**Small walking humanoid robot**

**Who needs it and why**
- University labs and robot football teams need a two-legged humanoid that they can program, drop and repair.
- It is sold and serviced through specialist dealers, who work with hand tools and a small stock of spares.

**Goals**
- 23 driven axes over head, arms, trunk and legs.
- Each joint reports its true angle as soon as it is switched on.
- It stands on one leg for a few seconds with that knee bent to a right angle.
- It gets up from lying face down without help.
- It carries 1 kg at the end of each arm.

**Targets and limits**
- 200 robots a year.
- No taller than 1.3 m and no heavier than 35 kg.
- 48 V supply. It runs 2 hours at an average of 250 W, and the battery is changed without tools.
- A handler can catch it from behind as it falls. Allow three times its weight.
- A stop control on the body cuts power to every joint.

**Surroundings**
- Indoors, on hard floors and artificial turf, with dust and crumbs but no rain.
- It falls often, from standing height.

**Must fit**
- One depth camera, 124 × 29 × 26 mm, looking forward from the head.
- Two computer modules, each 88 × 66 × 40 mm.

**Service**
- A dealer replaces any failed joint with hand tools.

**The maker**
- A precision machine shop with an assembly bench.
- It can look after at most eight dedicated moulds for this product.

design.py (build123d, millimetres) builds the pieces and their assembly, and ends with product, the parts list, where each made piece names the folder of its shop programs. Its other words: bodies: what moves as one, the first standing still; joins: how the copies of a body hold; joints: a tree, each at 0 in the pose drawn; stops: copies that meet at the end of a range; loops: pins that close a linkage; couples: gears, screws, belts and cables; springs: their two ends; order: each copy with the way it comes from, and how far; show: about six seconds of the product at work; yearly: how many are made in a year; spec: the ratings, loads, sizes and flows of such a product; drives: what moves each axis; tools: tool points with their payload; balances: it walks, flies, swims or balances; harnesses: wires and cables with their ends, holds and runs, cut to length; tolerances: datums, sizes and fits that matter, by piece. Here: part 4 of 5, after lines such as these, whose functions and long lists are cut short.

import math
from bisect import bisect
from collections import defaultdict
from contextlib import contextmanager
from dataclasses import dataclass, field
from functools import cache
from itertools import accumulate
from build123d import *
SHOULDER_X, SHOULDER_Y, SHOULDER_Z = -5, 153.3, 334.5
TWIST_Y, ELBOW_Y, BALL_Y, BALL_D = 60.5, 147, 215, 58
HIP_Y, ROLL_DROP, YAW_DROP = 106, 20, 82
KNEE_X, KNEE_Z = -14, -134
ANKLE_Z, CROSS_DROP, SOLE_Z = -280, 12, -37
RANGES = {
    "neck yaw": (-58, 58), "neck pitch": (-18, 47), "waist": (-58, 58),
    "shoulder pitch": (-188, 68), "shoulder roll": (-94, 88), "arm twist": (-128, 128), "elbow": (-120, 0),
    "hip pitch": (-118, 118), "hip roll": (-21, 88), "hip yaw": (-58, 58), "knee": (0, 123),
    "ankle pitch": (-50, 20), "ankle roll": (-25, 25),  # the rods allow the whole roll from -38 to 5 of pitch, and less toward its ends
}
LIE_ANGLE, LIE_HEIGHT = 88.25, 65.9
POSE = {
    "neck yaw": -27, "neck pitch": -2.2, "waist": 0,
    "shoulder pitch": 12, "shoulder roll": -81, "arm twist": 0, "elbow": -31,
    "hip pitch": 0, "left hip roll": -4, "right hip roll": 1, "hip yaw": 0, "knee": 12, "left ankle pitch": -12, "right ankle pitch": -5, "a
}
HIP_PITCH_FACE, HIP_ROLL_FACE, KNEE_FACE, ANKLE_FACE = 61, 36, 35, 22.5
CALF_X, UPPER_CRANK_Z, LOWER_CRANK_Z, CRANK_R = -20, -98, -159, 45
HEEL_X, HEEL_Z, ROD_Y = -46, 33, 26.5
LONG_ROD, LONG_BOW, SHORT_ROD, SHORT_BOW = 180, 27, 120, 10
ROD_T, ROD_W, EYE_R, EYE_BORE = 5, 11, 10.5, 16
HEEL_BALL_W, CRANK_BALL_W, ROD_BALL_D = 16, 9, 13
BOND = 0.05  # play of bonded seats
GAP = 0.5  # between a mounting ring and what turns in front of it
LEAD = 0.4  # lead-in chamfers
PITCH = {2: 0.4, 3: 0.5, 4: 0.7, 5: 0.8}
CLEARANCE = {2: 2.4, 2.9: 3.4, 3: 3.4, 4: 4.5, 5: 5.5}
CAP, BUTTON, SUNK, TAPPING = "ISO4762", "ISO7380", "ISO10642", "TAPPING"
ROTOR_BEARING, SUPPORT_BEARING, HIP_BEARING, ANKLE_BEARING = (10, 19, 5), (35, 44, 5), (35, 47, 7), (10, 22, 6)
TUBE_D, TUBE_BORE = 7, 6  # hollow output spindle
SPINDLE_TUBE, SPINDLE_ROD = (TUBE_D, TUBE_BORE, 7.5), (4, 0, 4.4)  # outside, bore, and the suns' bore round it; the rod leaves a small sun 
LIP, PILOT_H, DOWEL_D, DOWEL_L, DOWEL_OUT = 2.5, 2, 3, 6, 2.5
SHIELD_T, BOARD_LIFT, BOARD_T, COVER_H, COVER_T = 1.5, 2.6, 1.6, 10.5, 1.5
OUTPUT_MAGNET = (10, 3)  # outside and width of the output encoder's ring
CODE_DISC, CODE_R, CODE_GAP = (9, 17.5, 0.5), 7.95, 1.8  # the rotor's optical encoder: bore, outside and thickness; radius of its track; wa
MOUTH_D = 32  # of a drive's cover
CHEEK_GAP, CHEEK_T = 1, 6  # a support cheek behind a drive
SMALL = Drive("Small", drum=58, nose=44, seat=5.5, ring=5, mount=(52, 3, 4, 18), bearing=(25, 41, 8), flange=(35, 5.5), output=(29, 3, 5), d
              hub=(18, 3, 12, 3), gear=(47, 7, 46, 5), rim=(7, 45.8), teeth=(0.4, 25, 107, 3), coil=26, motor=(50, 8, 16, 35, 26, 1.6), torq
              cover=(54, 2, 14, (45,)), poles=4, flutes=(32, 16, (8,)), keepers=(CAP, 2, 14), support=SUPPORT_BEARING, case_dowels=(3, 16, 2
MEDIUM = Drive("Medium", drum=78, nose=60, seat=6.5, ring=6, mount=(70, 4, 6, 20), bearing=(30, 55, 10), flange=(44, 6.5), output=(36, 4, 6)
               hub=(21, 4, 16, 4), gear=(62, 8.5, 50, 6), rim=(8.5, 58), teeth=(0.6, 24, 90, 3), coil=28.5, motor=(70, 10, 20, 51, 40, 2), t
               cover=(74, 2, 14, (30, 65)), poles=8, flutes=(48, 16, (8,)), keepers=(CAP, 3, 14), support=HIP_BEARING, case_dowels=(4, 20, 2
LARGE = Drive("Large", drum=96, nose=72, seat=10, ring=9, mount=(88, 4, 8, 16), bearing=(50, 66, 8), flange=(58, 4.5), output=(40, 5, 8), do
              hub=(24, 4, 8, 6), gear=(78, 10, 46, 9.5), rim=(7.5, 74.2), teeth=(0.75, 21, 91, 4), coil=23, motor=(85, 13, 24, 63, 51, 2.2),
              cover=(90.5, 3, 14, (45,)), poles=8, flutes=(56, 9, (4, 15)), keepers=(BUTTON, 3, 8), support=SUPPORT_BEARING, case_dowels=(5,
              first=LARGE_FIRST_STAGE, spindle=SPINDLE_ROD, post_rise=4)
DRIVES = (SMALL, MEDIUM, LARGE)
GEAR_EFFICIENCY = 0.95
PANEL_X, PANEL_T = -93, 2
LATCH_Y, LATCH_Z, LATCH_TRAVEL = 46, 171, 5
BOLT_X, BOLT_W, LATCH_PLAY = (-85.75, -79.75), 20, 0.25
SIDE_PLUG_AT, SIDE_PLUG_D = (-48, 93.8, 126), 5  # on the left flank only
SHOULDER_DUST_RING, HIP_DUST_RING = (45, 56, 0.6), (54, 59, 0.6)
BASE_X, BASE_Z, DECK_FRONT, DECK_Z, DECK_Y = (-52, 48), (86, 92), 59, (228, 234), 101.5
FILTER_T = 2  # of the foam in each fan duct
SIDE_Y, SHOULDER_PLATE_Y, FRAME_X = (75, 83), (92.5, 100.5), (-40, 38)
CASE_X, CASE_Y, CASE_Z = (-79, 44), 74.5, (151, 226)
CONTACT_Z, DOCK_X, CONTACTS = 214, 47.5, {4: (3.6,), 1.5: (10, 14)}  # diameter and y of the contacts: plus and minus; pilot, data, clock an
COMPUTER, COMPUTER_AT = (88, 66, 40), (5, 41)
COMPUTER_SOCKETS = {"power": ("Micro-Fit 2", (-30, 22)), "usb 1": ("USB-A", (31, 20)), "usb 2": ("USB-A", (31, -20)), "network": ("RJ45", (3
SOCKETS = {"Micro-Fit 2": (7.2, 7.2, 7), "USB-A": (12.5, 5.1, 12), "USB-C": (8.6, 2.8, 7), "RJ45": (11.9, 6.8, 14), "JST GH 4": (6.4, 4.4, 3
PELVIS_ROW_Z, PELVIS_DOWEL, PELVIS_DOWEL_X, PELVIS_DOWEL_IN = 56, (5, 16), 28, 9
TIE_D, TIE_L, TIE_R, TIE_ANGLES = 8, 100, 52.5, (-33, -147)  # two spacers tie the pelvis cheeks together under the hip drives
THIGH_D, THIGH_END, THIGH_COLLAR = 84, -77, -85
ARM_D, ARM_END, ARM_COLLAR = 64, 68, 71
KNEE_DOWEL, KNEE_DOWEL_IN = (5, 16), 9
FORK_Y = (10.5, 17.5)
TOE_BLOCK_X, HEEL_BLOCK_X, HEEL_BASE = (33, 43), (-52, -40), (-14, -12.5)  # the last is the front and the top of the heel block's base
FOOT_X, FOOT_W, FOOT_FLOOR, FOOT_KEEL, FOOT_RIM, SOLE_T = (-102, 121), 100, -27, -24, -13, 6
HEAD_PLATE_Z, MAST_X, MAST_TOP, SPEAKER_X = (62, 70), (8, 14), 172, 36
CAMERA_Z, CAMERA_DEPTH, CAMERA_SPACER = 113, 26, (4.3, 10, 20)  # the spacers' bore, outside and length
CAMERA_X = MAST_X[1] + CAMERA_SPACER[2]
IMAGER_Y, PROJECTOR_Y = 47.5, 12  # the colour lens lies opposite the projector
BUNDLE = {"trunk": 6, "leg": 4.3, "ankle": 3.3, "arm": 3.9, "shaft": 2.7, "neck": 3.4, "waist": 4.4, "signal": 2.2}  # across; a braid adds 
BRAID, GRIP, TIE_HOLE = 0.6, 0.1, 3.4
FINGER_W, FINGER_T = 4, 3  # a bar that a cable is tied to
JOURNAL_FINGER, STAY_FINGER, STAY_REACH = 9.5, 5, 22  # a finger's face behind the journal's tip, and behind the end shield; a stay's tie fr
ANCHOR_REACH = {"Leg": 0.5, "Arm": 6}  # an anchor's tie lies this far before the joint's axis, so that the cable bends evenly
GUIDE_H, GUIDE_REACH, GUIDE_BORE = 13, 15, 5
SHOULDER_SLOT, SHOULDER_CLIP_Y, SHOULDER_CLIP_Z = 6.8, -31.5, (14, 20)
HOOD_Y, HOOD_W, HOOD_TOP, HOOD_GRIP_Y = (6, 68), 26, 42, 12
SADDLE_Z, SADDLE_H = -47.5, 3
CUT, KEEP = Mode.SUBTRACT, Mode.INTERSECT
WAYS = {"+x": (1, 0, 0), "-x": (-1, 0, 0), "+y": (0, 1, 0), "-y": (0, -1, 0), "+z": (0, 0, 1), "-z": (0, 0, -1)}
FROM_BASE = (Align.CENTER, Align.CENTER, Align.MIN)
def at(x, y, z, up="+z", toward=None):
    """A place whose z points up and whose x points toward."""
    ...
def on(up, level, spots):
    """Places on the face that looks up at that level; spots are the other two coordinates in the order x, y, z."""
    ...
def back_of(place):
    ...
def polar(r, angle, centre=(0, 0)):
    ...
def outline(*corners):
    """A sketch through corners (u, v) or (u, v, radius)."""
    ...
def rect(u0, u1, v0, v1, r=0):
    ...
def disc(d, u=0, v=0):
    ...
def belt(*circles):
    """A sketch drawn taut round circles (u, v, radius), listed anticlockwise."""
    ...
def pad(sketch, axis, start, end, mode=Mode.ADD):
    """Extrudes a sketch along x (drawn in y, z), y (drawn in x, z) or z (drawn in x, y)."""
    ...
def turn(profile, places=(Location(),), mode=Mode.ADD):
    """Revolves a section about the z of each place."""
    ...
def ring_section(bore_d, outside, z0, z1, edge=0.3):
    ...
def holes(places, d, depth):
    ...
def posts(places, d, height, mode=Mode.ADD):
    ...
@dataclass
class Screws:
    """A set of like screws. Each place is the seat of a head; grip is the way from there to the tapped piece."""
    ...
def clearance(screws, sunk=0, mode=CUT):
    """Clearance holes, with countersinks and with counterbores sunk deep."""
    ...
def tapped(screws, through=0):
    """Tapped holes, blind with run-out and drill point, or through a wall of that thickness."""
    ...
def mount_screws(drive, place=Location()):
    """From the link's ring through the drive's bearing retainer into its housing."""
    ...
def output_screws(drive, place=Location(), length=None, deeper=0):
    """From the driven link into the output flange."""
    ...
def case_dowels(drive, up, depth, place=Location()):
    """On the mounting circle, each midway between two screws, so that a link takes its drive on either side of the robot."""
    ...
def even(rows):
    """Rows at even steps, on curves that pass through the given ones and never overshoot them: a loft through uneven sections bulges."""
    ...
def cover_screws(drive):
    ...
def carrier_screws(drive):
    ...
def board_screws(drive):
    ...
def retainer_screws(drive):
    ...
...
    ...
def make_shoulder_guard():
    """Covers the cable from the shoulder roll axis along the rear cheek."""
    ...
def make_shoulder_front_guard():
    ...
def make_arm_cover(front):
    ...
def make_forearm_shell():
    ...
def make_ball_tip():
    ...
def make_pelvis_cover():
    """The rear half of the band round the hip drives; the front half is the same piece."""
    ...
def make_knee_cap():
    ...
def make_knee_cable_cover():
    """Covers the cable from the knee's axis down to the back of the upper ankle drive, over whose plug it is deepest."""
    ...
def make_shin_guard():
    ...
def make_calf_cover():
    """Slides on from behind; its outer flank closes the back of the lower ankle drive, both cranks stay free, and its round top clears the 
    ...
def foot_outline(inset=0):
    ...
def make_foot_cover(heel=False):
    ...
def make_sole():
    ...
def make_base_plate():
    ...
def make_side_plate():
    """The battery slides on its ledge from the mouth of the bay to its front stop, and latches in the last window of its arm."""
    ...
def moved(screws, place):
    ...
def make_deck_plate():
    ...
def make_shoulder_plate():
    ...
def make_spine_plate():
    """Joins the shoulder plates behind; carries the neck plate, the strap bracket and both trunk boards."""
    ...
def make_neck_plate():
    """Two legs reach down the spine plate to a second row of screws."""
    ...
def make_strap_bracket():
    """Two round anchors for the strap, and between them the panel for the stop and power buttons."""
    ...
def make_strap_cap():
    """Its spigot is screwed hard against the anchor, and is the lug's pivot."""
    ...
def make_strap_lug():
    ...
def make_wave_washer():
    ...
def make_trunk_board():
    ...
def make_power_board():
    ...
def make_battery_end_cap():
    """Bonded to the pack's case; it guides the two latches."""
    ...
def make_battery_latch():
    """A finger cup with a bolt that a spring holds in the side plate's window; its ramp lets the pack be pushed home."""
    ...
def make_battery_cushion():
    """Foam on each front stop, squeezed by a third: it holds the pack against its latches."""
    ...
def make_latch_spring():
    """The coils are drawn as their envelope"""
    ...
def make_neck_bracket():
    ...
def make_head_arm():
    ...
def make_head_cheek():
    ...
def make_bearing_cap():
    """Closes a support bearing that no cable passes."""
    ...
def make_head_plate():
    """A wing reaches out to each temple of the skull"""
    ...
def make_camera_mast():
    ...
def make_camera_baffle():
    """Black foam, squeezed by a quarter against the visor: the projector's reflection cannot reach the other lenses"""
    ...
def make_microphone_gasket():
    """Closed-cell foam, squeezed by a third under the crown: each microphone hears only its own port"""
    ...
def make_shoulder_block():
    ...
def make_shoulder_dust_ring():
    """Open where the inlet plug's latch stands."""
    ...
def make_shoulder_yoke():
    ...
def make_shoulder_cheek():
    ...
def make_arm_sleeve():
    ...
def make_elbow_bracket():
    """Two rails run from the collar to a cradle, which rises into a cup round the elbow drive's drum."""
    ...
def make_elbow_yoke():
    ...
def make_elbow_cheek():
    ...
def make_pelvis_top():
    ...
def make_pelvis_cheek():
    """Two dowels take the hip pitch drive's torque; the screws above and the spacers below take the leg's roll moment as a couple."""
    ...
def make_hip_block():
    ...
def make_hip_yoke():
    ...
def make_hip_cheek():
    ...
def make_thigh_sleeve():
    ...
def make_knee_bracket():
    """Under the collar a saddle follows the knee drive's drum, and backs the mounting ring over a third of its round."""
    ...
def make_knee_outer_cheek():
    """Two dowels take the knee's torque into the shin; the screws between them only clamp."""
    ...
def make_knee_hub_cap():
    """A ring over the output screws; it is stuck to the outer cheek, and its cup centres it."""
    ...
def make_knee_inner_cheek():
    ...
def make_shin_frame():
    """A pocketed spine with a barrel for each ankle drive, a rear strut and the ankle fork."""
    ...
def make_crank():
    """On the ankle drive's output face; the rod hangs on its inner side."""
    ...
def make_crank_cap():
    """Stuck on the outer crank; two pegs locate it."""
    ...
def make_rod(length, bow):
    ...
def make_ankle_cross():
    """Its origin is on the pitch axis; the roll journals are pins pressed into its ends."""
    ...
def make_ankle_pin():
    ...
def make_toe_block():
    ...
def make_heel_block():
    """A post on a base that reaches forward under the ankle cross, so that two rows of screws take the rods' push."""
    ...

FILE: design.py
def make_foot_plate():
    """A tray with a keel under the ankle's blocks; lugs on its rim take the covers' screws."""
    covers = FOOT_COVER_SCREWS.places + HEEL_COVER_SCREWS.places
    with BuildPart() as plate:
        pad(foot_outline(), "z", FOOT_BOTTOM, FOOT_RIM)
        with BuildPart(mode=CUT) as tray:
            pad(foot_outline(2.5) - [belt((p.position.X, p.position.Y, 5), (p.position.X, 2 * p.position.Y, 5)) for p in covers], "z", FOOT_FLOOR, FOOT_RIM)
            roots = [max((e for e in tray.edges().filter_by(Axis.Z) if abs(e.center().X - p.position.X - x) < 0.01 and e.center().Y * p.position.Y > 0), key=lambda e: abs(e.center().Y)) for p in covers for x in (-5, 5)]
            fillet(roots, 3.2)
        pad(rect(HEEL_BLOCK_X[0] - 3, TOE_BLOCK_X[1] + 3, -21, 21, 3), "z", FOOT_FLOOR, FOOT_KEEL)
        for screws in (TOE_BLOCK_SCREWS, HEEL_BLOCK_SCREWS):
            clearance(screws)
        for screws in (FOOT_COVER_SCREWS, HEEL_COVER_SCREWS):
            clearance(screws, 20)
    return plate.part


def make_right(make):
    """The right-hand twin of a left piece."""
    with BuildPart() as twin:
        add(make().mirror(Plane.XZ))
    return twin.part


# ================================================================ cable holders
def journal_tip(drive):
    return at(0, 0, -drive.length - CHEEK_GAP - drive.support[2], "-z", "-x")


def make_cable_anchor(limb):
    """Bonded into a drive's journal. The cable is tied to its finger, so that the outlet plug takes no load"""
    r, top, tie = (MOUTH_D - BOND) / 2, JOURNAL_FINGER, -ANCHOR_REACH[limb]
    under = top - FINGER_T
    with BuildPart() as anchor:
        pad(disc(2 * r) & rect(9, r, -r, r), "z", -7, 0)
        pad((disc(2 * r) - disc(2 * r - 2.6)) & rect(7, r, -r, r), "z", -7, 0)
        pad(outline((15, -2), (15, 0), (tie + 3, top, 5), (tie - 3, top, 1.2), (tie - 3, under - 1), (tie - 1.7, under - 1), (tie - 1.7, under), (tie + 1.7, under), (9, -2)), "y", -FINGER_W / 2, FINGER_W / 2)
    return anchor.part


def make_cable_stay(drive):
    """Bonded to a drive's drum. The cable is tied to its finger, behind the inlet plug"""
    r, z, tie = drive.drum / 2, -drive.shield + GAP, socket_mouth(drive) + STAY_REACH
    face = -drive.shield - STAY_FINGER
    with BuildPart() as stay:
        pad(belt((r, 0, 4), (r - 8, 17, 2), (r - 8, -17, 2)) + (disc(2 * r + 4) & rect(0, r + 2, -16, 16)), "z", z, z + 7)
        pad(outline((r, z + 7), (r, z), (r + 1, z), (tie - 6, face), (tie + 4, face, 1.5), (tie + 4, face + FINGER_T + 1), (tie + 2.5, face + FINGER_T + 1), (tie + 2.5, face + FINGER_T),
                    (tie - 2.5, face + FINGER_T), (r + 4, z + 7)), "y", -FINGER_W / 2, FINGER_W / 2)
        pad(rect(0, 2 * tie, -16, 16) - disc(2 * r + BOND), "z", face, z + 7, KEEP)
    return stay.part


def make_cable_saddle():
    """Bonded to the thigh sleeve; a tie passes under its bridge"""
    r = THIGH_D / 2
    with BuildPart() as saddle:
        pad(((disc(THIGH_D + 2.4) & rect(-r - 2, 0, -16, 16)) + rect(-r - SADDLE_H, 0, -3, 3, 1)) - disc(THIGH_D + BOND), "z", SADDLE_Z - 4.2, SADDLE_Z + 4.2)
        pad(rect(-r - 1.4, 0, -8, 8), "z", SADDLE_Z - 1.7, SADDLE_Z + 1.7, CUT)
    return saddle.part


def make_cable_guide():
    """Stands behind the shoulder's hollow shaft. Its bell-mouthed bore is narrower than the shaft, which keeps the wires off the turning edge, and they are tied to its finger"""
    top, r, tie = GUIDE_H, GUIDE_BORE / 2, GUIDE_REACH
    with BuildPart() as guide:
        half = rect(-30, -2, -30, 30)
        pad(disc(41) & half, "z", 0, 2)
        pad(disc(MOUTH_D - BOND) & half, "z", -1.2, 0)
        turn([(0, -1.2), (9, -1.2), (9, top - 4.5), (16, top - 1.5), (16, top), (0, top)])
        pad(outline((4, top), (tie + 4, top, 1.5), (tie + 4, top - FINGER_T - 1), (tie + 2.5, top - FINGER_T - 1), (tie + 2.5, top - FINGER_T), (4, top - FINGER_T)), "y", -FINGER_W / 2, FINGER_W / 2)
        revolve(Plane.XZ * outline((0, -1.2), (r + 0.4, -1.2), (r, -0.8), (r, top, 5), (r + 5.2, top), (r + 5.2, top + 1), (0, top + 1)), Axis.Z, mode=CUT)
    return guide.part


def keyhole(d, u, v):
    """A bore that grips a bundle, open toward -v so that the bundle snaps in."""
    return disc(d - GRIP, u, v) + rect(u - 0.3 * d, u + 0.3 * d, v - 20, v)

def make_cable_clip():
    """Snaps onto the arm's wires, and is bonded into the shoulder block's slot"""
    half = (SHOULDER_SLOT - BOND) / 2
    with BuildPart() as clip:
        pad(rect(-half, half, SHOULDER_CLIP_Y - 3.5, SHOULDER_CLIP_Y + 4.5), "z", *SHOULDER_CLIP_Z)
        chamfer(clip.edges().group_by(Axis.Z)[0], LEAD)
        pad(keyhole(BUNDLE["shaft"], 0, SHOULDER_CLIP_Y), "z", *SHOULDER_CLIP_Z, CUT)
    return clip.part


def make_arm_cable_hood():
    """Lies along the back of the arm sleeve, over the twist drive's plug, and grips the cable where the shoulder's loop begins."""
    (start, end), half, wall = HOOD_Y, HOOD_W / 2, 1.4
    with BuildPart() as hood:
        pad(outline((-24, -half - 3), (-HOOD_TOP, 1 - half, 4), (-HOOD_TOP, half - 1, 4), (-24, half + 3)), "y", start, end)
        fillet([e for e in hood.faces().filter_by(Axis.Y).edges() if e.center().X < -25], 2)
        pad(rect(wall - HOOD_TOP, 0, -4.5, 4.5, 2), "y", HOOD_GRIP_Y + 6, end - 3, CUT)
        pad(rect(3.5 - HOOD_TOP, 0, -4.5, 4.5, 1), "y", start, end - 3, CUT)
        pad(rect(wall - HOOD_TOP, 0, 3 - half, half - 3, 2.5), "y", 30, end - 3, CUT)
        extrude(Plane.ZY * keyhole(BUNDLE["arm"] + BRAID, 0, HOOD_GRIP_Y), HOOD_TOP, both=True, mode=CUT)
        pad(disc(ARM_D), "y", start, end, CUT)
        clearance(HOOD_SCREWS, 8)
        holes(HOOD_SCREWS.places, CLEARANCE[HOOD_SCREWS.d], HOOD_SCREWS.length)
    return hood.part


# ================================================================ bought units
def socket(kind, place):
    with Locations(place):
        Box(*SOCKETS[kind], align=(Align.CENTER, Align.CENTER, Align.MAX), mode=CUT)


def make_rod_race():
    with BuildPart() as race:
        turn(ring_section(8, EYE_BORE, -ROD_T / 2, ROD_T / 2))
        Sphere(ROD_BALL_D / 2 + 0.03, mode=CUT)
    return race.part


def make_rod_ball(width):
    """The wide one has necks, and tilts 34 degrees."""
    with BuildPart() as ball:
        Sphere(ROD_BALL_D / 2)
        Cylinder(3.5, width)
        Box(20, 20, width, mode=KEEP)
        Cylinder(2.51, width, mode=CUT)
    return ball.part


SPACER_ENDS = Screws(CAP, 4, 12, 0, [at(0, 0, TIE_L / 2), at(0, 0, -TIE_L / 2, "-z")])


def make_pelvis_spacer():
    with BuildPart() as spacer:
        Cylinder(TIE_D / 2, TIE_L)
        tapped(SPACER_ENDS)
    return spacer.part


def contacts(up, x, d):
    return on(up, x, both([(y, CONTACT_Z) for y in CONTACTS[d]], 0))


def make_cell_pack():
    with BuildPart() as pack:
        pad(rect(2.1 - CASE_Y, CASE_Y - 2.1, CASE_Z[0] + 2.1, CASE_Z[1] - 2.1, 3), "x", CASE_X[0] + 2, CASE_X[0] + 9)
        pad(rect(-CASE_Y, CASE_Y, *CASE_Z, 2), "x", CASE_X[0] + 8.2, CASE_X[1])
        chamfer(pack.edges().group_by(Axis.X)[-1], 1)
        for d in CONTACTS:  # spring sleeves, 3 deep behind insulating mouths; they are dead until the dock grounds the pilot
            turn([(0, 0), (d + 1.8, 0), (d + 0.8, -0.5), (d + 0.8, -3), (d, -3.5), (d, -13), (0, -13)], contacts("+x", CASE_X[1], d), CUT)
    return pack.part


def make_battery_dock():
    with BuildPart() as dock:
        pad(rect(DOCK_X, 58, -18, 18, 2), "z", CONTACT_Z - 8, DECK_Z[0])
        for d, length in zip(CONTACTS, (13.5, 10)):  # the short pilot mates last
            turn([(0, 0), (d, 0), (d, length, d / 4), (0, length)], contacts("-x", DOCK_X, d))
        tapped(DOCK_SCREWS, through=8)
    return dock.part


def make_computer():
    """A cased module with a finned heat sink; the fins run toward the fan."""
    x, y, z = COMPUTER
    with BuildPart() as computer:
        pad(rect(-x / 2, x / 2, -y / 2, y / 2, 5), "z", 0, z)
        with Locations((0, 0, z)):
            with GridLocations(6, 0, 7, 1):
                Box(4, y, 36, mode=CUT)
        for kind, spot in COMPUTER_SOCKETS.values():
            socket(kind, at(*spot, z, "+z", "+y"))
        tapped(COMPUTER_SCREWS, through=8)
    return computer.part


def make_fan():
    """Frame and impeller as one"""
    with BuildPart() as fan:
        pad(rect(-20, 20, -20, 20, 3) - disc(37.4), "z", 0, 10)
        posts([Location()], 21, 9)
        with PolarLocations(14, 3):
            Box(11, 2, 2, align=FROM_BASE)
        with Locations((0, 0, 5.8)):
            with PolarLocations(14, 7):
                Box(8, 8, 0.8, rotation=(35, 0, 0))
        holes(FAN_SCREWS.places, 3.5, 10)
    return fan.part


def make_side_plug():
    with BuildPart() as plug:
        turn([(0, -4), (SIDE_PLUG_D + 0.3, -4, 0.6), (SIDE_PLUG_D + 0.3, 0), (7, 0), (7, 1.2), (SIDE_PLUG_D, 1.2), (SIDE_PLUG_D - 1, 12, 0.6), (0, 12)])
    return plug.part


def make_inertial_unit():
    with BuildPart() as unit:
        pad(rect(IMU_AT[0] - 20, IMU_AT[0] + 20, IMU_AT[1] - 11, IMU_AT[1] + 11, 3), "z", BASE_Z[1], BASE_Z[1] + 3)
        pad(rect(IMU_AT[0] - 12, IMU_AT[0] + 12, IMU_AT[1] - 11, IMU_AT[1] + 11, 2), "z", BASE_Z[1], BASE_Z[1] + 12)
        socket("JST GH 4", IMU_SOCKET)
        clearance(IMU_SCREWS)
    return unit.part


def make_push_button(height):
    """Body and plunger as one"""
    with BuildPart() as button:
        turn([(0, -14), (16, -14), (16, 0), (18, 0), (18, height, 1.5), (0, height)])
        with Locations((-2.5, 0, -16), (2.5, 0, -16)):
            Box(0.5, 2.8, 4)
    return button.part


def make_button_nut():
    with BuildPart() as nut:
        with BuildSketch():
            RegularPolygon(9.5, 6, major_radius=False)
            Circle(8, mode=CUT)
        extrude(amount=-3)
    return nut.part


def make_depth_camera():
    with BuildPart() as camera:
        pad(rect(-62, 62, CAMERA_Z - 14.5, CAMERA_Z + 14.5, 14), "x", CAMERA_X, CAMERA_X + CAMERA_DEPTH)
        fillet(camera.edges().group_by(Axis.X)[-1], 4)
        holes(on("+x", CAMERA_X + CAMERA_DEPTH, both([(IMAGER_Y, CAMERA_Z), (PROJECTOR_Y, CAMERA_Z)], 0)), 10, 1)
        tapped(CAMERA_SCREWS, through=6)
        socket("USB-C", CAMERA_SOCKET)
    return camera.part


def make_camera_spacer():
    bore, outside, length = CAMERA_SPACER
    with BuildPart() as spacer:
        turn(ring_section(bore, outside, 0, length, 0.3))
    return spacer.part


def make_microphone_array():
    with BuildPart() as array:
        pad(disc(54), "z", MAST_TOP, MAST_TOP + BOARD_T)
        posts(on("+z", MAST_TOP + BOARD_T, MICROPHONES), 3.5, 1.2)
        for kind, place in (("JST GH 4", MICROPHONE_SOCKET), ("JST PH 2", SPEAKER_SOCKET)):
            with Locations(place * Pos(0, 0, -2.5)):
                Box(8, 6, 5)
            socket(kind, place)
        clearance(MICROPHONE_SCREWS)
    return array.part


def make_speaker():
    with BuildPart() as speaker:
        turn([(0, 3), (24, 0), (32, 0), (32, 18, 1.5), (0, 18)])
    return speaker.part


# ================================================================ the pieces: how each is drawn, and what it is made of or bought as
AL6061, AL7075, STEEL = "aluminium 6061-T6", "aluminium 7075-T6", "alloy steel 42CrMo4"
BLACK, ORANGE, BRIGHT = "#222226 anodised aluminium", "#f0561e anodised aluminium", "anodised aluminium"
SILVER, HEAD_GREY, NYLON_BLACK, NYLON_GREY = "#cfd1d6 paint", "#8a8b96 paint", "#1c1c1f plastic", "#38393c plastic"
PIECES, MAKERS = {}, {}


def made(name, material, finish, make, *sizes, **more):
    PIECES[name] = {"folder": name.lower().replace(" ", "_"), "material": material, "finish": finish, **more}
    MAKERS[name] = lambda: make(*sizes)


def handed(name, material, finish, make):
    made("Left " + name, material, finish, make)
    made("Right " + name, material, finish, make_right, make)


def bought(name, sold_as, material, finish, grams, make, *sizes, **more):
    PIECES[name] = {"bought": sold_as, **({"material": material, "finish": finish, "grams": grams} if material else {}), **more}
    MAKERS[name] = lambda: make(*sizes)


def bought_bearing(name, sold_as, size, grams):
    bought(name + " outer ring", sold_as, "bearing steel", "ground steel", round(0.58 * grams, 1), make_bearing_ring, size, True)
    bought(name + " inner ring", sold_as, "bearing steel", "ground steel", round(0.42 * grams, 1), make_bearing_ring, size, False)


def threads_for(screws, depth):
    return [{"male": False, "d": screws.d, "pitch": PITCH[screws.d], "from": list((p * Pos(0, 0, -screws.grip)).position), "to": list((p * Pos(0, 0, -screws.grip - depth)).position)} for p in screws.places]


# Grams of output bearing, ring gear, carriers, sun shaft, stator, rotor and case dowel, and the motor's speed at 48 V
DRIVE_DATA = [(50, 27, 52, 8.5, 84, 32, 0.89, 6500), (120, 82, 89, 8.5, 165, 72, 1.97, 3500), (84, 127, 195, 13, 280, 125, 2.15, 4300)]
for size, (bearing_g, ring_g, carrier_g, sun_g, stator_g, rotor_g, dowel_g, rpm) in zip(DRIVES, DRIVE_DATA):
    kind = size.name
    motor = f"frameless torque motor {size.motor[0]} x {size.motor[1]}, bore {size.motor[4]}, {size.torque[0]} N m, {size.torque[1]} N m peak, 48 V, {rpm} rpm, with thermistor"
    gears = f"planetary reducer set, two stages, {size.ratio:.1f} to 1, {size.teeth[3]} output planets of module {size.teeth[0]}, ring {size.gear[0]} with {size.mount[2]} drive lugs, hollow sun with knurled seat, greased and sealed"
    made(f"{kind} housing", AL6061, BLACK, make_housing, size)
    made(f"{kind} bearing retainer", AL7075, BLACK, make_bearing_retainer, size)
    made(f"{kind} output flange", AL7075, BLACK, make_output_flange, size)
    made(f"{kind} rotor hub", AL7075, "aluminium", make_rotor_hub, size)
    made(f"{kind} end shield", AL6061, BLACK, make_end_shield, size)
    made(f"{kind} rear cover", AL6061, BLACK, make_rear_cover, size)
    made(f"{kind} journal cover", AL6061, BLACK, make_rear_cover, size, True)
    made(f"{kind} spindle", "stainless steel 304", "stainless steel", make_spindle, size)
    made(f"{kind} driver board", "FR4", "green", make_driver_board, size)
    bought(f"{kind} stator", motor, "laminated silicon steel and copper", "copper", stator_g, make_stator, size)
    bought(f"{kind} rotor", motor, "steel ring with neodymium magnets", "nickel", rotor_g, make_rotor, size)
    bought(f"{kind} ring gear", gears, "nitrided steel", "blackened steel", ring_g, make_ring_gear, size)
    bought(f"{kind} planet carriers", gears, "case-hardened steel", "steel", carrier_g, make_planet_carriers, size, threads=threads_for(carrier_screws(size), post_thread(size)))
    bought(f"{kind} sun shaft", gears, "case-hardened steel", "ground steel", sun_g, make_sun_shaft, size)
    bought(f"{kind} gear seal", gears, "NBR rubber on a steel disc", "black rubber", 4, make_lip_seal, size.gear_seal, -size.gear_back)
    bought(f"{kind} spindle seal", gears, "FKM rubber", "black rubber", 0.05, make_lip_seal, size.spindle_seal, spindle_seal_z(size))
    bought_bearing(f"{kind} output bearing", "crossed roller bearing {} x {} x {}, sealed".format(*size.bearing), size.bearing, bearing_g)
    bought(f"{kind} case dowel", "hardened dowel pin {} m6 x {}, steel, ISO 8734".format(*size.case_dowels), "hardened steel, 60 HRC", "ground steel", dowel_g, make_pin, *size.case_dowels[:2])
made("Knee driver board", "FR4", "green", make_driver_board, LARGE)
made("Encoder shield", "mild steel S235", "zinc steel", make_encoder_shield)
made("Status lens", "PC", "#35e08a plastic", make_status_lens)
bought_bearing("Rotor bearing", "BEARING 6800", ROTOR_BEARING, 5)
bought_bearing("Support bearing", "thin section ball bearing 6707-2RS, 35 x 44 x 5", SUPPORT_BEARING, 15)
bought_bearing("Hip bearing", "ball bearing 6807-2RS, 35 x 47 x 7", HIP_BEARING, 29)
bought_bearing("Ankle bearing", "BEARING 6900", ANKLE_BEARING, 9)
bought("Code disc", "reflective glass code disc 17.5 x 9 x 0.5, 625 lines and index", "glass", "chrome", 0.2, make_flat_ring, *CODE_DISC)
bought("Output encoder magnet", "encoder ring magnet 10 x 7 x 3, diametric", "neodymium", "nickel", 0.9, make_ring, TUBE_D + BOND, *OUTPUT_MAGNET)
bought("Large output encoder magnet", "encoder ring magnet 10 x 4 x 3, diametric", "neodymium", "nickel", 1.5, make_ring, SPINDLE_ROD[0] + BOND, *OUTPUT_MAGNET)
bought("Dowel", f"ISO2338 {DOWEL_D}x{DOWEL_L}", None, None, None, make_pin, DOWEL_D, DOWEL_L)

made("Base plate", AL6061, BLACK, make_base_plate)
handed("side plate", AL6061, BRIGHT, make_side_plate)
made("Deck plate", AL6061, BRIGHT, make_deck_plate)
handed("shoulder plate", AL6061, BRIGHT, make_shoulder_plate)
made("Spine plate", AL7075, BLACK, make_spine_plate)
made("Neck plate", AL6061, BLACK, make_neck_plate)
made("Strap bracket", AL6061, BRIGHT, make_strap_bracket)
made("Strap cap", AL6061, BRIGHT, make_strap_cap)
made("Strap", "fabric", "black fabric", make_strap)
made("Strap lug", "stainless steel 304", "stainless steel", make_strap_lug)
bought("Wave washer", "wave spring washer for bearing 6000, 25.6 x 21.4 x 0.3, 40 N", "spring steel", "bright steel", 0.365, make_wave_washer, flexible=True)
handed("fan duct", "PA12", NYLON_BLACK, make_fan_duct)
made("Fan filter", "foam", "black foam", make_fan_filter)
bought("Side plug", "rubber blanking plug for a 5 mm hole, with pull stem", "EPDM rubber", "black rubber", 0.4, make_side_plug)
made("Chest shell", "PC-ABS", SILVER, make_chest_shell)
made("Back shell", "PC-ABS", SILVER, make_back_shell)
made("Back panel", "aluminium 5052-H32", SILVER, make_back_panel)
made("Back pad", "rubber", "dark grey rubber", make_back_pad)
made("Battery end cap", "PA12", NYLON_BLACK, make_battery_end_cap)
made("Battery lid", "aluminium 5052-H32", BLACK, make_battery_lid)
made("Battery latch", "PA12", NYLON_BLACK, make_battery_latch)
made("Battery cushion", "foam", "black foam", make_battery_cushion)
made("Latch spring", "stainless steel 304", "stainless steel", make_latch_spring)
made("Power board", "FR4", "green", make_power_board)
made("Bus board", "FR4", "green", make_trunk_board)
bought("Cell pack", "lithium-ion battery pack 13S3P, 48 V 10.5 Ah, 30 A, 60 A peak, cased, with recessed sockets, pilot-switched protection board and SMBus", "lithium-ion cells", "black plastic", 2450, make_cell_pack)
bought("Battery dock", "blind-mating battery plug with floating pins, 2 poles of 60 A and 4 signal poles", "PBT with brass contacts", "black plastic", 18, make_battery_dock, threads=threads_for(DOCK_SCREWS, 8))
bought("Vision computer", "embedded vision computer, 12 V 40 W, with heat sink and Wi-Fi", "aluminium and FR4", BLACK, 340, make_computer, threads=threads_for(COMPUTER_SCREWS, 8))
bought("Motion computer", "embedded x86 computer, 12 V 28 W, with heat sink", "aluminium and FR4", BLACK, 320, make_computer, threads=threads_for(COMPUTER_SCREWS, 8))
bought("Fan", "axial fan 40 x 40 x 10, 12 V 1 W, 11 m3/h", "PBT", "black plastic", 15, make_fan)
bought("Inertial unit", "nine-axis inertial sensor module, 3.3 V, serial", "aluminium and FR4", BLACK, 22, make_inertial_unit)
BUTTON_THREAD = [{"male": True, "d": 16, "pitch": 1, "from": [0, 0, 0], "to": [0, 0, -12]}]
bought("Stop button", "panel stop button 16 mm, latching, raised, normally closed, 3 A", "PA6", "red plastic", 12, make_push_button, 16, threads=BUTTON_THREAD)
bought("Power button", "panel push button 16 mm, latching, raised, 3 A", "stainless steel 304", "stainless steel", 16, make_push_button, 12, threads=BUTTON_THREAD)
bought("Button nut", "panel nut M16 x 1", "brass", "nickel", 2.4, make_button_nut, threads=[{"male": False, "d": 16, "pitch": 1, "from": [0, 0, 0], "to": [0, 0, -3]}])

made("Neck bracket", AL7075, BLACK, make_neck_bracket)
made("Head arm", AL6061, BLACK, make_head_arm)
made("Head cheek", AL6061, BLACK, make_head_cheek)
made("Bearing cap", "PA12", NYLON_BLACK, make_bearing_cap)
made("Head plate", AL6061, BLACK, make_head_plate)
made("Camera mast", AL6061, BLACK, make_camera_mast)
made("Head back shell", "PA12", HEAD_GREY, make_head_back_shell, inside=NYLON_BLACK)
made("Head front shell", "PA12", HEAD_GREY, make_head_front_shell, inside=NYLON_BLACK)
made("Visor", "PC", "#15151a clear", make_visor)
made("Ear ring", AL6061, ORANGE, make_ear_ring)
made("Ear grille", "stainless steel 304", "stainless steel", make_ear_grille)
bought("Depth camera", "stereo depth camera 124 x 29 x 26, USB-C, 5 V 3 W", "aluminium and glass", "dark grey paint", 116, make_depth_camera, threads=threads_for(CAMERA_SCREWS, 6))
bought("Microphone array", "six-microphone array module with amplifier, USB, 5 V", "FR4", "green", 14, make_microphone_array)
made("Camera baffle", "foam", "black foam", make_camera_baffle)
bought("Camera spacer", "round spacer {} x {} x {}".format(*CAMERA_SPACER), "aluminium", BLACK, 3.5, make_camera_spacer)
made("Microphone gasket", "foam", "black foam", make_microphone_gasket)
bought("Speaker", "speaker 30 mm in a sealed back box 32 x 18, 8 ohm 2 W", "steel, ferrite and ABS", "black plastic", 22, make_speaker)

made("Shoulder block", AL7075, BLACK, make_shoulder_block)
bought("Cable bush", "nylon bush 7 x 10 x 4.5", "PA6", "black plastic", 0.2, make_ring, TUBE_D, SMALL.pilot - BOND, 4.5, 0.6)
made("Shoulder yoke", AL7075, BLACK, make_shoulder_yoke)
made("Shoulder cheek", AL7075, BLACK, make_shoulder_cheek)
made("Shoulder dust ring", "aluminium 5052-H32", ORANGE, make_shoulder_dust_ring)
made("Shoulder guard", "PA12", NYLON_GREY, make_shoulder_guard)
made("Shoulder front guard", "PA12", NYLON_GREY, make_shoulder_front_guard)
made("Arm sleeve", AL6061, BLACK, make_arm_sleeve)
made("Elbow bracket", AL6061, BLACK, make_elbow_bracket)
made("Arm front cover", "PA12", NYLON_GREY, make_arm_cover, True)
made("Arm rear cover", "PA12", NYLON_GREY, make_arm_cover, False)
made("Elbow yoke", AL7075, BLACK, make_elbow_yoke)
made("Elbow cheek", AL7075, BLACK, make_elbow_cheek)
made("Forearm shell", "PC-ABS", NYLON_GREY, make_forearm_shell)
made("Ball tip", "rubber", "#2c2c2f rubber", make_ball_tip)

made("Pelvis top", AL7075, BLACK, make_pelvis_top)
made("Pelvis cheek", AL7075, BLACK, make_pelvis_cheek)
bought("Pelvis dowel", "ISO2338 {}x{}".format(*PELVIS_DOWEL), None, None, None, make_pin, *PELVIS_DOWEL)
bought("Pelvis spacer", f"round spacer {TIE_D} x {TIE_L}, M4 in both ends", "aluminium", BLACK, 13, make_pelvis_spacer, threads=threads_for(SPACER_ENDS, 12))
made("Pelvis cover", "PA12", SILVER, make_pelvis_cover)
handed("hip block", AL7075, BLACK, make_hip_block)
made("Hip yoke", AL7075, BLACK, make_hip_yoke)
made("Hip cheek", AL7075, BLACK, make_hip_cheek)
made("Hip dust ring", "aluminium 5052-H32", ORANGE, make_flat_ring, *HIP_DUST_RING)
made("Hip guard", "PA12", NYLON_GREY, make_hip_guard)
made("Hip front guard", "PA12", NYLON_GREY, make_hip_front_guard)
made("Thigh sleeve", AL7075, BLACK, make_thigh_sleeve)
handed("knee bracket", AL7075, BLACK, make_knee_bracket)
made("Knee cap", "PA12", NYLON_BLACK, make_knee_cap)
handed("knee outer cheek", AL7075, BLACK, make_knee_outer_cheek)
bought("Knee dowel", "ISO2338 {}x{}".format(*KNEE_DOWEL), None, None, None, make_pin, *KNEE_DOWEL)
made("Knee hub cap", "PA12", NYLON_BLACK, make_knee_hub_cap)
handed("knee inner cheek", AL7075, BLACK, make_knee_inner_cheek)
handed("knee cable cover", "PA12", NYLON_BLACK, make_knee_cable_cover)
handed("shin frame", AL7075, BLACK, make_shin_frame)
made("Shin guard", "PA12", NYLON_BLACK, make_shin_guard)
handed("calf cover", "PA12", NYLON_BLACK, make_calf_cover)
made("Crank", AL7075, BLACK, make_crank)
made("Crank cap", "PA12", NYLON_BLACK, make_crank_cap)
made("Long rod", AL7075, ORANGE, make_rod, LONG_ROD, LONG_BOW)
made("Short rod", AL7075, ORANGE, make_rod, SHORT_ROD, SHORT_BOW)
for end, width, form, grams in (("Crank", CRANK_BALL_W, "wide ball", 6.5), ("Heel", HEEL_BALL_W, "necked ball for high misalignment", 7.5)):
    sold = f"spherical plain bearing 5 x {EYE_BORE} x {width}, {form}, PTFE lined"
    bought(f"{end} joint race", sold, "bearing steel", "steel", 2.8, make_rod_race)
    bought(f"{end} joint ball", sold, "bearing steel", "chrome", grams, make_rod_ball, width)
made("Ankle cross", AL7075, BLACK, make_ankle_cross)
made("Ankle pin", STEEL, "blackened steel", make_ankle_pin)
bought("Roll journal", "ISO2338 10x20", None, None, None, make_pin, ANKLE_BEARING[0], 20)  # its m6 oversize, which grips the bearing, is not drawn
bought("Ankle washer", "large washer M4, 4.3 x 12 x 1", "steel", "blackened steel", 0.8, make_flat_ring, 4.3, 12, 1)
made("Toe block", AL7075, BLACK, make_toe_block)
made("Heel block", AL7075, BLACK, make_heel_block)
made("Foot plate", AL6061, BLACK, make_foot_plate)
made("Foot cover", "PA12", NYLON_BLACK, make_foot_cover)
made("Heel cover", "PA12", NYLON_BLACK, make_foot_cover, True)
made("Sole", "rubber", "black rubber", make_sole)

made("Leg cable anchor", "PA12", NYLON_BLACK, make_cable_anchor, "Leg")
made("Arm cable anchor", "PA12", NYLON_BLACK, make_cable_anchor, "Arm")
made("Small cable stay", "PA12", NYLON_BLACK, make_cable_stay, SMALL)
made("Medium cable stay", "PA12", NYLON_BLACK, make_cable_stay, MEDIUM)
made("Cable saddle", "PA12", NYLON_BLACK, make_cable_saddle)
made("Cable guide", "PA12", NYLON_BLACK, make_cable_guide)
made("Cable clip", "PA12", NYLON_BLACK, make_cable_clip)
made("Arm cable hood", "PA12", NYLON_GREY, make_arm_cable_hood)


# ================================================================ assembly: links, and the record of what is put where
PLACES, BODIES = defaultdict(list), defaultdict(list)
JOINS, JOINTS, COUPLES, LOOPS, MOTORS, STOPS, SPRINGS, TOOLS, ORDER = [], [], [], [], [], [], [], [], []
BENCH = [ORDER]
DRIVER, HOLDERS = {}, {}  # for the wiring: each drive's board, and each cable holder's copy and frame
LYING = Pos(0, 0, LIE_HEIGHT) * Rot(0, LIE_ANGLE, 0)


def numbers(vector, digits=3):
    return [round(v, digits) + 0.0 for v in vector]

@dataclass
class Link:
    """A body. Its frame is that of the left side; a right limb is its mirror image."""

    name: str
    frame: Location
    side: int = 1

    @property
    def hand(self):
        return "Left" if self.side > 0 else "Right"

    def place(self, local=Location(), even="y"):
        """Where a piece lies in the product; on the right side, even is the axis across the piece's own plane of symmetry."""
        plane = Plane(self.frame * local)
        origin, x, z = (Vector(v.X, self.side * v.Y, v.Z) for v in (plane.origin, plane.x_dir, plane.z_dir))
        return LYING * Plane(origin, x * (self.side if even == "x" else 1), z * (self.side if even == "z" else 1)).location

    def point(self, x, y, z):
        return numbers(self.place(Pos(x, y, z)).position)

    def way(self, direction):
        v = Plane(direction).z_dir if isinstance(direction, Location) else Vector(WAYS[direction] if isinstance(direction, str) else direction).normalized()
        return numbers(self.place(Pos(v)).position - self.place().position, 6)

    def hinge(self, axis_name, name, origin, axis, prefix=""):
        angle = POSE.get(prefix + axis_name, POSE.get(axis_name))
        child = Link(prefix + name, self.frame * Pos(origin) * Rot(*(angle * v for v in WAYS[axis])), self.side)
        JOINTS.append({"name": prefix + axis_name, "type": "hinge", "on": self.name, "moves": child.name, "at": child.point(0, 0, 0),
                       "axis": [self.side * v for v in self.way(axis)], "range": [end - angle for end in RANGES[axis_name]]})
        return child

    def copy(self, piece, local=Location(), even="y"):
        piece = piece if piece in PIECES else f"{self.hand} {piece}"
        PLACES[piece].append(self.place(local, even))
        BODIES[self.name].append(f"{piece}-{len(PLACES[piece])}")
        return BODIES[self.name][-1]

    def step(self, names, way=None, travel=60):
        BENCH[-1].append({"put": names, **({"from": self.way(way), "travel": travel} if way is not None else {})})

    def put(self, piece, way=None, travel=60, local=Location(), even="y"):
        name = piece if piece[0] == "@" else self.copy(piece, local, even)
        self.step([name], way, travel)
        return name

    def doweled(self, piece, seats, even="y", dowel="Dowel", depth=DOWEL_L - DOWEL_OUT):
        """A piece into which dowels are pressed on the bench."""
        with aside(f"{self.name} doweled") as group:
            host = self.put(piece, even=even)
            for seat in seats:
                join(self.put(dowel, seat, 20, seat * Pos(0, 0, -depth)), host, "press")
        return group

    def holder(self, joint, piece, host, way, local):
        """Bonds a cable holder to a joint's drive."""
        HOLDERS[joint, piece] = join(self.put(piece, way, 20, local), host, "glue"), Link(self.name, LYING.inverse() * self.place(local))

    def screw(self, *sets, travel=30):
        for screws in sets:
            piece = {CAP: "Cap screw ", BUTTON: "Button screw ", SUNK: "Countersunk screw ", TAPPING: "Tapping screw "}[screws.kind] + screws.size
            bought(piece, f"{screws.kind} {screws.size}", None, None, None, make_screw, screws.kind, screws.d, screws.length)
            if (screws.kind, screws.size) != (BUTTON, HEEL_SCREWS.size):
                PIECES[piece]["finish"] = "blackened steel"
            batches = defaultdict(list)
            for place in screws.places:
                batches[tuple(numbers(Plane(place).z_dir, 6))].append(self.copy(piece, place))
            for way, names in batches.items():
                self.step(names, way, screws.length + travel)


@contextmanager
def aside(name):
    """A group that is built on the bench before it is fitted."""
    BENCH.append([])
    yield "@" + name
    ORDER.append({"group": name, "steps": BENCH.pop()})


def join(a, b, how):
    JOINS.append([a, b, how])
    return a


def copy_of(link, piece):
    names = [name for name in BODIES[link.name] if name.rsplit("-", 1)[0] in (piece, f"{link.hand} {piece}")]
    return names[0 if link.side > 0 else -1]


def fit_bearing(piece, local, way, outer_link, inner_link, travel=60):
    """Both rings at one place, which is given on the outer ring's link."""
    inner = Link(inner_link.name, outer_link.frame, outer_link.side)
    rings = [outer_link.copy(piece + " outer ring", local), inner.copy(piece + " inner ring", local)]
    outer_link.step(rings, way, travel)
    return rings


def build_drive(joint, drive, case_link, case_place, out_link, out_place, journal=False, back_plate=None, board=None, holder=None):
    """Builds one joint drive on the bench. Returns the group and the motor's two parts."""
    case, out = (Link(link.name, LYING.inverse() * link.place(place)) for link, place in ((case_link, case_place), (out_link, out_place)))
    spin, kind, depth = Link(joint + " rotor", case.frame, case.side), drive.name, drive.length + 10
    with aside(joint + " rotor set") as rotor_set:
        sun = spin.copy(f"{kind} sun shaft")
        spin.step([sun, spin.copy(f"{kind} spindle seal")])
        hub = join(spin.put(f"{kind} rotor hub", "+z", 40), sun, "press")
        rotor = join(spin.put(f"{kind} rotor", "+z", 40), hub, "glue")
        races = [fit_bearing("Rotor bearing", Pos(0, 0, k * ROTOR_BEARING[2] - drive.shield), "-z", case, spin, 30) for k in (1, 0)]
        shield = case.put(f"{kind} end shield", "-z", 30)
        for outer, inner in races:
            join(outer, shield, "glue")  # retaining compound
            join(inner, sun, "press")
        join(spin.put("Code disc", "-z", 15, Pos(0, 0, CODE_GAP - drive.board)), sun, "glue")
    with aside(joint + " drive") as group:
        retainer = case.put(f"{kind} bearing retainer")
        dowels = [join(case.copy(f"{kind} case dowel", place), retainer, "press") for place in case_dowels(drive, "+z", drive.dowel_end)]
        case.step(dowels, "+z", 25)  # a stop sleeve on the punch sets their height
        outer, inner = fit_bearing(f"{kind} output bearing", Pos(0, 0, -drive.gear_front), "-z", case, out, 30)
        join(outer, retainer, "glue")  # retaining compound
        flange = join(out.put(f"{kind} output flange", "+z", 30), inner, "press")
        ring, carriers = case.copy(f"{kind} ring gear"), out.copy(f"{kind} planet carriers")
        case.step([ring, join(carriers, flange, "glue")], "-z", 30)  # retaining compound takes up the pins' play
        out.screw(carrier_screws(drive))
        join(case.put(f"{kind} gear seal", "-z", 15), ring, "press")
        housing = join(case.put(f"{kind} housing", "-z", 30), ring, "press")
        case.screw(retainer_screws(drive))
        out.step([join(out.copy("Dowel", Pos(*polar(drive.output[0] / 2, a), DOWEL_OUT - DOWEL_L)), flange, "press") for a in drive.dowels], "+z", 15)
        stator = join(case.put(f"{kind} stator", "-z", depth), housing, "glue")
        case.put(rotor_set, "-z", depth)
        spindle = join(out.put(f"{kind} spindle", "-z", depth), flange, "glue")
        board = join(case.put(board or f"{kind} driver board", "-z", 20, at(0, 0, -drive.board, "-z")), stator, "solder")
        case.screw(board_screws(drive))
        join(out.put("Large output encoder magnet" if drive is LARGE else "Output encoder magnet", "-z", 20, Pos(0, 0, -spindle_length(drive))), spindle, "glue")
        cover = case.put(f"{kind} {'journal' if journal else 'rear'} cover", "-z", 30)
        case.screw(cover_screws(drive))
        join(case.put("Status lens", "-z", 20, lens_place(drive)), cover, "glue")
        if back_plate:
            join(case.put(back_plate, "-z", 20, at(0, 0, -drive.length, "-z")), cover, "glue")
        if journal:
            _, inner = fit_bearing("Hip bearing" if drive.support == HIP_BEARING else "Support bearing", at(0, 0, -drive.length - CHEEK_GAP, "-z"), "-z", out, case, 20)
            join(inner, cover, "press")
        if holder:
            piece, angle = holder
            case.holder(joint, piece, cover, "-z", Rot(0, 0, angle * case_link.side) * (journal_tip(drive) if journal else at(0, 0, -drive.length, "-z")))
    turning = next(j for j in JOINTS if j["name"] == joint)
    sense = 1 if turning["on"] == case.name else -1  # at hip yaw and arm twist the case turns, and the output stands
    JOINTS.append({"name": spin.name, "type": "hinge", "on": case.name, "moves": spin.name, "at": case.point(0, 0, 5 - drive.shield), "axis": turning["axis"]})
    COUPLES.append({"follows": spin.name, "drive": joint, "ratio": round(sense * drive.ratio, 1), "between": [sun, carriers], "unit": True})
    DRIVER[joint] = board
    return group, [stator, rotor]


def driven(joint, drive, case_link, case_place, out_link, out_place, speed, limit=None, **kind):
    """A joint with its drive on its axis; speed in radians a second, limit the torque at which the driver cuts back."""
    group, motor_parts = build_drive(joint, drive, case_link, case_place, out_link, out_place, **kind)
    rated, peak = (round(t * drive.ratio * GEAR_EFFICIENCY, 1) for t in drive.torque)
    MOTORS.append({"joint": joint, "by": motor_parts, "rated": rated, "peak": limit or peak, "speed": round(math.degrees(speed)), "brake": False})
    return group


def build_shank(side, shin):
    """Shin, ankle linkage and foot."""
    cross = shin.hinge("ankle pitch", "ankle cross", (0, 0, ANKLE_Z), "+y", side)
    foot = cross.hinge("ankle roll", "foot", (0, 0, -CROSS_DROP), "+x", side)
    heel = (shin.frame.inverse() * foot.frame * Pos(HEEL_X, 0, HEEL_Z)).position
    linkages = []
    for level, place, out, length, piece, axis, other, lever, speed in (("upper", UPPER_ANKLE_DRIVE, 1, LONG_ROD, "Long rod", "ankle pitch", "ankle roll", 0.85, 18.8),
                                                                        ("lower", LOWER_ANKLE_DRIVE, -1, SHORT_ROD, "Short rod", "ankle roll", "ankle pitch", 0.45, 12.4)):
        centre = Vector(place.position.X, 0, place.position.Z)
        reach = heel - centre
        opening = math.degrees(math.acos((reach.length**2 + CRANK_R**2 - length**2) / (2 * reach.length * CRANK_R)))
        arm = reach.normalized().rotate(Axis.Y, -opening)
        pin = centre + arm * CRANK_R
        crank = Link(f"{side}{level} crank", shin.frame * Plane(place.position, arm, (0, out, 0)).location, shin.side)
        rod = Link(f"{side}{level} rod", shin.frame * Plane(pin + Vector(0, out * ROD_Y, 0), heel - pin, (0, -1, 0)).location, shin.side)
        JOINTS.append({"name": crank.name, "type": "hinge", "on": shin.name, "moves": crank.name, "at": crank.point(0, 0, 0), "axis": crank.way("+z")})
        JOINTS.append({"name": rod.name, "type": "ball", "on": crank.name, "moves": rod.name, "at": rod.point(0, 0, 0), "axis": crank.way("+z")})
        LOOPS.append({"between": [rod.name, foot.name], "type": "ball", "at": rod.point(length, 0, 0), "axis": crank.way("+z")})
        drive, motor_parts = build_drive(crank.name, SMALL, shin, place, crank, Location())
        rated, peak = (round(2 * lever * t * SMALL.ratio * GEAR_EFFICIENCY, 1) for t in SMALL.torque)  # both drives work each axis; their lever, which changes with the pitch, is one number
        MOTORS.append({"joint": side + axis, "by": motor_parts, "with": side + other, "rated": rated, "peak": peak, "speed": round(math.degrees(speed)), "brake": False})
        with aside(rod.name + " and crank") as linkage:
            bar = rod.put(piece, even="z")
            for end, x, link, local in (("Crank", 0, crank, Pos(CRANK_R, 0, ROD_Y - ANKLE_FACE)), ("Heel", length, foot, at(HEEL_X, out * ROD_Y, HEEL_Z, "+y"))):
                rod.step([join(rod.copy(f"{end} joint race", Pos(x, 0, 0)), bar, "press"), link.copy(f"{end} joint ball", local)], "+z", 20)
            crank.put("Crank", "+z", 30)
            crank.screw(CRANK_PIN_SCREW)
        linkages.append((drive, place, crank, linkage))
    with aside(side + "shank") as group:
        frame = shin.put("shin frame")
        shin.step([join(shin.copy("Knee dowel", seat * Pos(0, 0, -KNEE_DOWEL_IN)), frame, "press") for seat in KNEE_DOWELS], "+y", 20)
        for drive, place, _, _ in linkages:
            shin.put(drive, back_of(place), 80)
            shin.screw(mount_screws(SMALL, place))
        block = cross.put("Ankle cross", "-z", 50)
        across = at(0, 0, 0, "+y")
        pin = join(cross.put("Ankle pin", "+y", 50, across), block, "press")
        for seat in flanks(FORK_Y[0] + 1, [(0, 0)]):
            outer, inner = fit_bearing("Ankle bearing", Pos(0, 0, ANKLE_Z) * seat, seat, shin, cross, 20)
            join(outer, frame, "press")
            join(inner, pin, "press")
            cross.put("Ankle washer", seat, 15, seat * Pos(0, 0, ANKLE_BEARING[2]))
        cross.screw(moved(ANKLE_PIN_SCREWS, across))
        for piece, seat in (("Toe block", at(TOE_BLOCK_X[0], 0, 0, "+x")), ("Heel block", at(HEEL_BLOCK_X[1], 0, 0, "-x"))):
            journal = join(cross.put("Roll journal", seat, 30, Pos(0, 0, -CROSS_DROP) * seat * Pos(0, 0, -14)), block, "press")
            outer, inner = fit_bearing("Ankle bearing", seat, seat, foot, cross, 20)
            join(inner, journal, "press")
            join(foot.put(piece, seat, 30), outer, "press")
        plate = foot.put("Foot plate", "-z", 40)
        foot.screw(TOE_BLOCK_SCREWS, HEEL_BLOCK_SCREWS)

    def finish():
        shin.put("calf cover", "-x", 90)
        shin.screw(CALF_SCREWS)
        for _, _, crank, linkage in linkages:
            crank.put(linkage, "+z", 30)
            crank.screw(output_screws(SMALL, length=CRANK_SCREW))
        outer = linkages[0][2]
        join(outer.put("Crank cap", "+z", 20), copy_of(outer, "Crank"), "glue")
        foot.screw(HEEL_SCREWS)
        foot.put("Foot cover", (1, 0, 0.5), 120)
        foot.screw(FOOT_COVER_SCREWS)
        foot.put("Heel cover", "-x", 60)
        foot.screw(HEEL_COVER_SCREWS)
        join(foot.put("Sole", "-z", 20), plate, "glue")
        shin.put("Shin guard", "+x", 30)
        shin.screw(SHIN_GUARD_SCREWS)

    return group, finish


def build_leg(pelvis):
    """Builds a leg and its pelvis cheek on the bench. Returns the links, the cheek's group, and what hangs the leg on it."""
    side = pelvis.hand.lower() + " "
    block = pelvis.hinge("hip pitch", "hip block", (0, HIP_Y, 0), "+y", side)
    yoke = block.hinge("hip roll", "hip yoke", (0, 0, -ROLL_DROP), "+x", side)
    thigh = yoke.hinge("hip yaw", "thigh", (0, 0, -YAW_DROP), "+z", side)
    shin = thigh.hinge("knee", "shin", (KNEE_X, 0, KNEE_Z), "+y", side)
    pitch_drive = driven(side + "hip pitch", LARGE, pelvis, HIP_PITCH_DRIVE, block, HIP_OUTPUT, 12.5, back_plate="Encoder shield")
    roll_drive = driven(side + "hip roll", MEDIUM, block, HIP_ROLL_DRIVE, yoke, HIP_YOKE_OUTPUT, 10.9, journal=True, back_plate="Hip dust ring", holder=("Leg cable anchor", 20))
    yaw_drive = driven(side + "hip yaw", MEDIUM, thigh, HIP_YAW_DRIVE, yoke, YAW_OUTPUT, 10.9)
    knee_drive = driven(side + "knee", LARGE, thigh, KNEE_DRIVE, shin, KNEE_OUTPUT, 11.7, journal=True, board="Knee driver board", holder=("Leg cable anchor", 20))
    shank, finish_shank = build_shank(side, shin)
    with aside(side + "leg") as leg:
        sleeve = thigh.put("Thigh sleeve")
        join(thigh.put("Cable saddle", "-x", 20), sleeve, "glue")
        thigh.put(yaw_drive, "-z", 90)
        thigh.screw(mount_screws(MEDIUM, HIP_YAW_DRIVE))
        yoke.put("Hip yoke", "+z", 20)
        yoke.screw(output_screws(MEDIUM, YAW_OUTPUT))
        thigh.put(thigh.doweled("knee bracket", THIGH_SPLICE.dowels(HIP_YAW_DRIVE)), "-z", 30)
        thigh.screw(THIGH_SCREWS)
        thigh.put(knee_drive, "-y", 90)
        thigh.screw(mount_screws(LARGE, KNEE_DRIVE))
        outer = shin.put("knee outer cheek", "+y", 20)
        shin.screw(output_screws(LARGE, KNEE_OUTPUT))
        join(shin.put("Knee hub cap", "+y", 15, KNEE_OUTPUT * Pos(0, 0, 6)), outer, "glue")
        shin.put(shank, "-y", 90)
        shin.screw(OUTER_CHEEK_SCREWS)
        shin.put("knee inner cheek", "-y", 30)
        shin.screw(INNER_CHEEK_SCREWS)
        thigh.put("Knee cap", "+x", 80)
        thigh.screw(KNEE_CAP_SCREWS)
        finish_shank()
        shin.put("knee cable cover", "-y", 30)
        shin.screw(KNEE_COVER_SCREWS)
    with aside(side + "pelvis cheek") as cheek:
        pelvis.put("Pelvis cheek", even="x")
        pelvis.put(pitch_drive, "-y", 30)
        pelvis.screw(mount_screws(LARGE, HIP_PITCH_DRIVE))

    def hang():
        block.put("hip block", "+y", 20)
        block.screw(output_screws(LARGE, HIP_OUTPUT, deeper=HIP_DEEPER))
        block.put(roll_drive, "-x", 100)
        block.screw(mount_screws(MEDIUM, HIP_ROLL_DRIVE))
        block.holder(side + "hip roll", "Medium cable stay", copy_of(block, "Medium housing"), "+z", HIP_ROLL_DRIVE)
        yoke.put(leg, "+x", 100)
        yoke.screw(output_screws(MEDIUM, HIP_YOKE_OUTPUT))
        yoke.put("Hip cheek", "-x", 30)
        yoke.screw(HIP_CHEEK_SCREWS)
        yoke.put("Hip guard", "-x", 30)
        yoke.screw(HIP_GUARD_SCREWS)
        yoke.put("Hip front guard", "+x", 20)
        yoke.screw(FRONT_GUARD_SCREWS)

    return {"pelvis": pelvis, "block": block, "yoke": yoke, "thigh": thigh, "shin": shin}, cheek, hang

def build_arm(torso):
    """Builds an arm and its shoulder plate on the bench. Returns the links, the plate's group, and what hangs the arm on it."""
    side = torso.hand.lower() + " "
    block = torso.hinge("shoulder pitch", "shoulder block", (SHOULDER_X, SHOULDER_Y, SHOULDER_Z), "+y", side)
    yoke = block.hinge("shoulder roll", "shoulder yoke", (0, 0, 0), "+x", side)
    upper = yoke.hinge("arm twist", "upper arm", (0, TWIST_Y, 0), "+y", side)
    fore = upper.hinge("elbow", "forearm", (0, ELBOW_Y, 0), "+z", side)
    pitch_drive = driven(side + "shoulder pitch", SMALL, torso, SHOULDER_PITCH_DRIVE, block, SHOULDER_OUTPUT, 18.8, holder=("Cable guide", 45))
    roll_drive = driven(side + "shoulder roll", SMALL, block, SHOULDER_ROLL_DRIVE, yoke, SHOULDER_YOKE_OUTPUT, 18.8, journal=True, back_plate="Shoulder dust ring", holder=("Arm cable anchor", 85))
    twist_drive = driven(side + "arm twist", SMALL, upper, TWIST_DRIVE, yoke, TWIST_OUTPUT, 18.8)
    elbow_drive = driven(side + "elbow", SMALL, upper, ELBOW_DRIVE, fore, ELBOW_OUTPUT, 18.8, journal=True)
    with aside(side + "shoulder plate") as plate:
        torso.put("shoulder plate")
        torso.put(pitch_drive, "-y", 30)
        torso.screw(mount_screws(SMALL, SHOULDER_PITCH_DRIVE))
        torso.put("Fan", "-y", 20, FAN)
        torso.screw(moved(FAN_SCREWS, FAN))
        duct = join(torso.put("fan duct", "+y", 15), copy_of(torso, "shoulder plate"), "glue")
        join(torso.put("Fan filter", "+y", 15, Pos(0, SHOULDER_PLATE_Y[1] + 1 + FILTER_T / 2, 0)), duct, "glue")
    with aside(side + "arm") as arm:
        upper.put("Arm sleeve", even="z")
        upper.put(twist_drive, "+y", 80)
        upper.screw(mount_screws(SMALL, TWIST_DRIVE))
        yoke.put("Shoulder yoke", "-y", 20, even="z")
        yoke.screw(output_screws(SMALL, TWIST_OUTPUT))
        upper.put(upper.doweled("Elbow bracket", ARM_SPLICE.dowels(TWIST_DRIVE), "x"), "+y", 30)
        upper.screw(ARM_SLEEVE_SCREWS)
        upper.put(elbow_drive, "-z", 70)
        upper.screw(mount_screws(SMALL, ELBOW_DRIVE))
        fore.put("Elbow yoke", "+z", 80, even="x")
        fore.screw(output_screws(SMALL, ELBOW_OUTPUT))
        cheek = fore.put("Elbow cheek", "-z", 20, even="x")
        fore.screw(ELBOW_CHEEK_SCREWS)
        join(fore.put("Bearing cap", "-z", 15, at(0, 0, ELBOW_CHEEK[0], "-z")), cheek, "glue")
        for piece, way, screws in zip(("Arm front cover", "Arm rear cover"), ("+x", "-x"), ARM_COVER_SCREWS):
            upper.put(piece, way, 50, even="z")
            upper.screw(screws)
        tube = join(*(fore.put("Forearm shell", half, 30, half, "x") for half in (Location(), Rot(0, 180, 0))), "glue")
        fore.screw(FOREARM_SCREWS)
        tip = join(fore.put("Ball tip", "+y", 80, even="x"), tube, "glue")
        fore.screw(TIP_SCREWS)
    TOOLS.append({"on": tip, "at": fore.point(0, BALL_Y, 0), "payload_kg": 1})

    def hang():
        with aside(side + "bushed block") as bushed:
            join(block.put("Shoulder block", even="z"), block.put("Cable bush", "-y", 15, SHOULDER_OUTPUT * Pos(0, 0, PILOT_H + GAP)), "glue")
        block.put(bushed, "+y", 20)
        block.screw(output_screws(SMALL, SHOULDER_OUTPUT, SHOULDER_SCREW))
        block.put(roll_drive, "-x", 80)
        block.screw(mount_screws(SMALL, SHOULDER_ROLL_DRIVE))
        join(block.put("Cable clip", "+z", 15, even="x"), copy_of(block, "Shoulder block"), "glue")
        yield
        yoke.put(arm, "+x", 90)
        yoke.screw(output_screws(SMALL, SHOULDER_YOKE_OUTPUT))
        yoke.put("Shoulder cheek", "-x", 20, even="z")
        yoke.screw(SHOULDER_CHEEK_SCREWS)
        upper.put("Arm cable hood", "-x", 20, even="z")
        upper.screw(HOOD_SCREWS)
        yoke.put("Shoulder guard", "-x", 30, even="z")
        yoke.screw(SHOULDER_GUARD_SCREWS)
        yoke.put("Shoulder front guard", "+x", 15, even="z")
        yoke.screw(SHOULDER_FRONT_SCREWS)

    return {"torso": torso, "block": block, "yoke": yoke, "upper": upper}, plate, hang


def fit_battery(torso):
    """Each latch goes in drawn back, and its spring then shoots it into the side plate."""
    with aside("battery") as group:
        case = torso.put("Battery end cap")
        join(torso.put("Cell pack", "+x", 140), case, "glue")
    torso.put(group, "-x", 170)
    for side in (1, -1):
        half = Link(torso.name, Location(), side)
        latch = Link(half.hand.lower() + " battery latch", Location(), side)
        bolt = latch.copy("Battery latch", Pos(0, LATCH_Y, LATCH_Z), "z")
        ORDER.append({"put": [bolt], "path": [numbers(Vector(latch.way(way)) * travel) for way, travel in (("-y", LATCH_TRAVEL - LATCH_PLAY), ("-x", 25))]})
        spring = half.put("Latch spring", "-x", 20, at(PANEL_X + 3.4, 10, LATCH_Z, "+y"))
        JOINTS.append({"name": latch.name, "type": "slide", "on": torso.name, "moves": latch.name, "at": latch.point(PANEL_X + 6, LATCH_Y, LATCH_Z), "axis": latch.way("-y"), "range": [0, LATCH_TRAVEL]})
        STOPS.extend({"joint": latch.name, "at": end, "between": [bolt, case]} for end in (0, LATCH_TRAVEL))
        SPRINGS.append({"copy": spring, "from": [torso.name, half.point(PANEL_X + 3.4, 10, LATCH_Z)], "to": [latch.name, half.point(PANEL_X + 3.4, LATCH_Y - 15, LATCH_Z)]})
    torso.put("Battery lid", "-x", 20)
    torso.screw(LID_SCREWS)
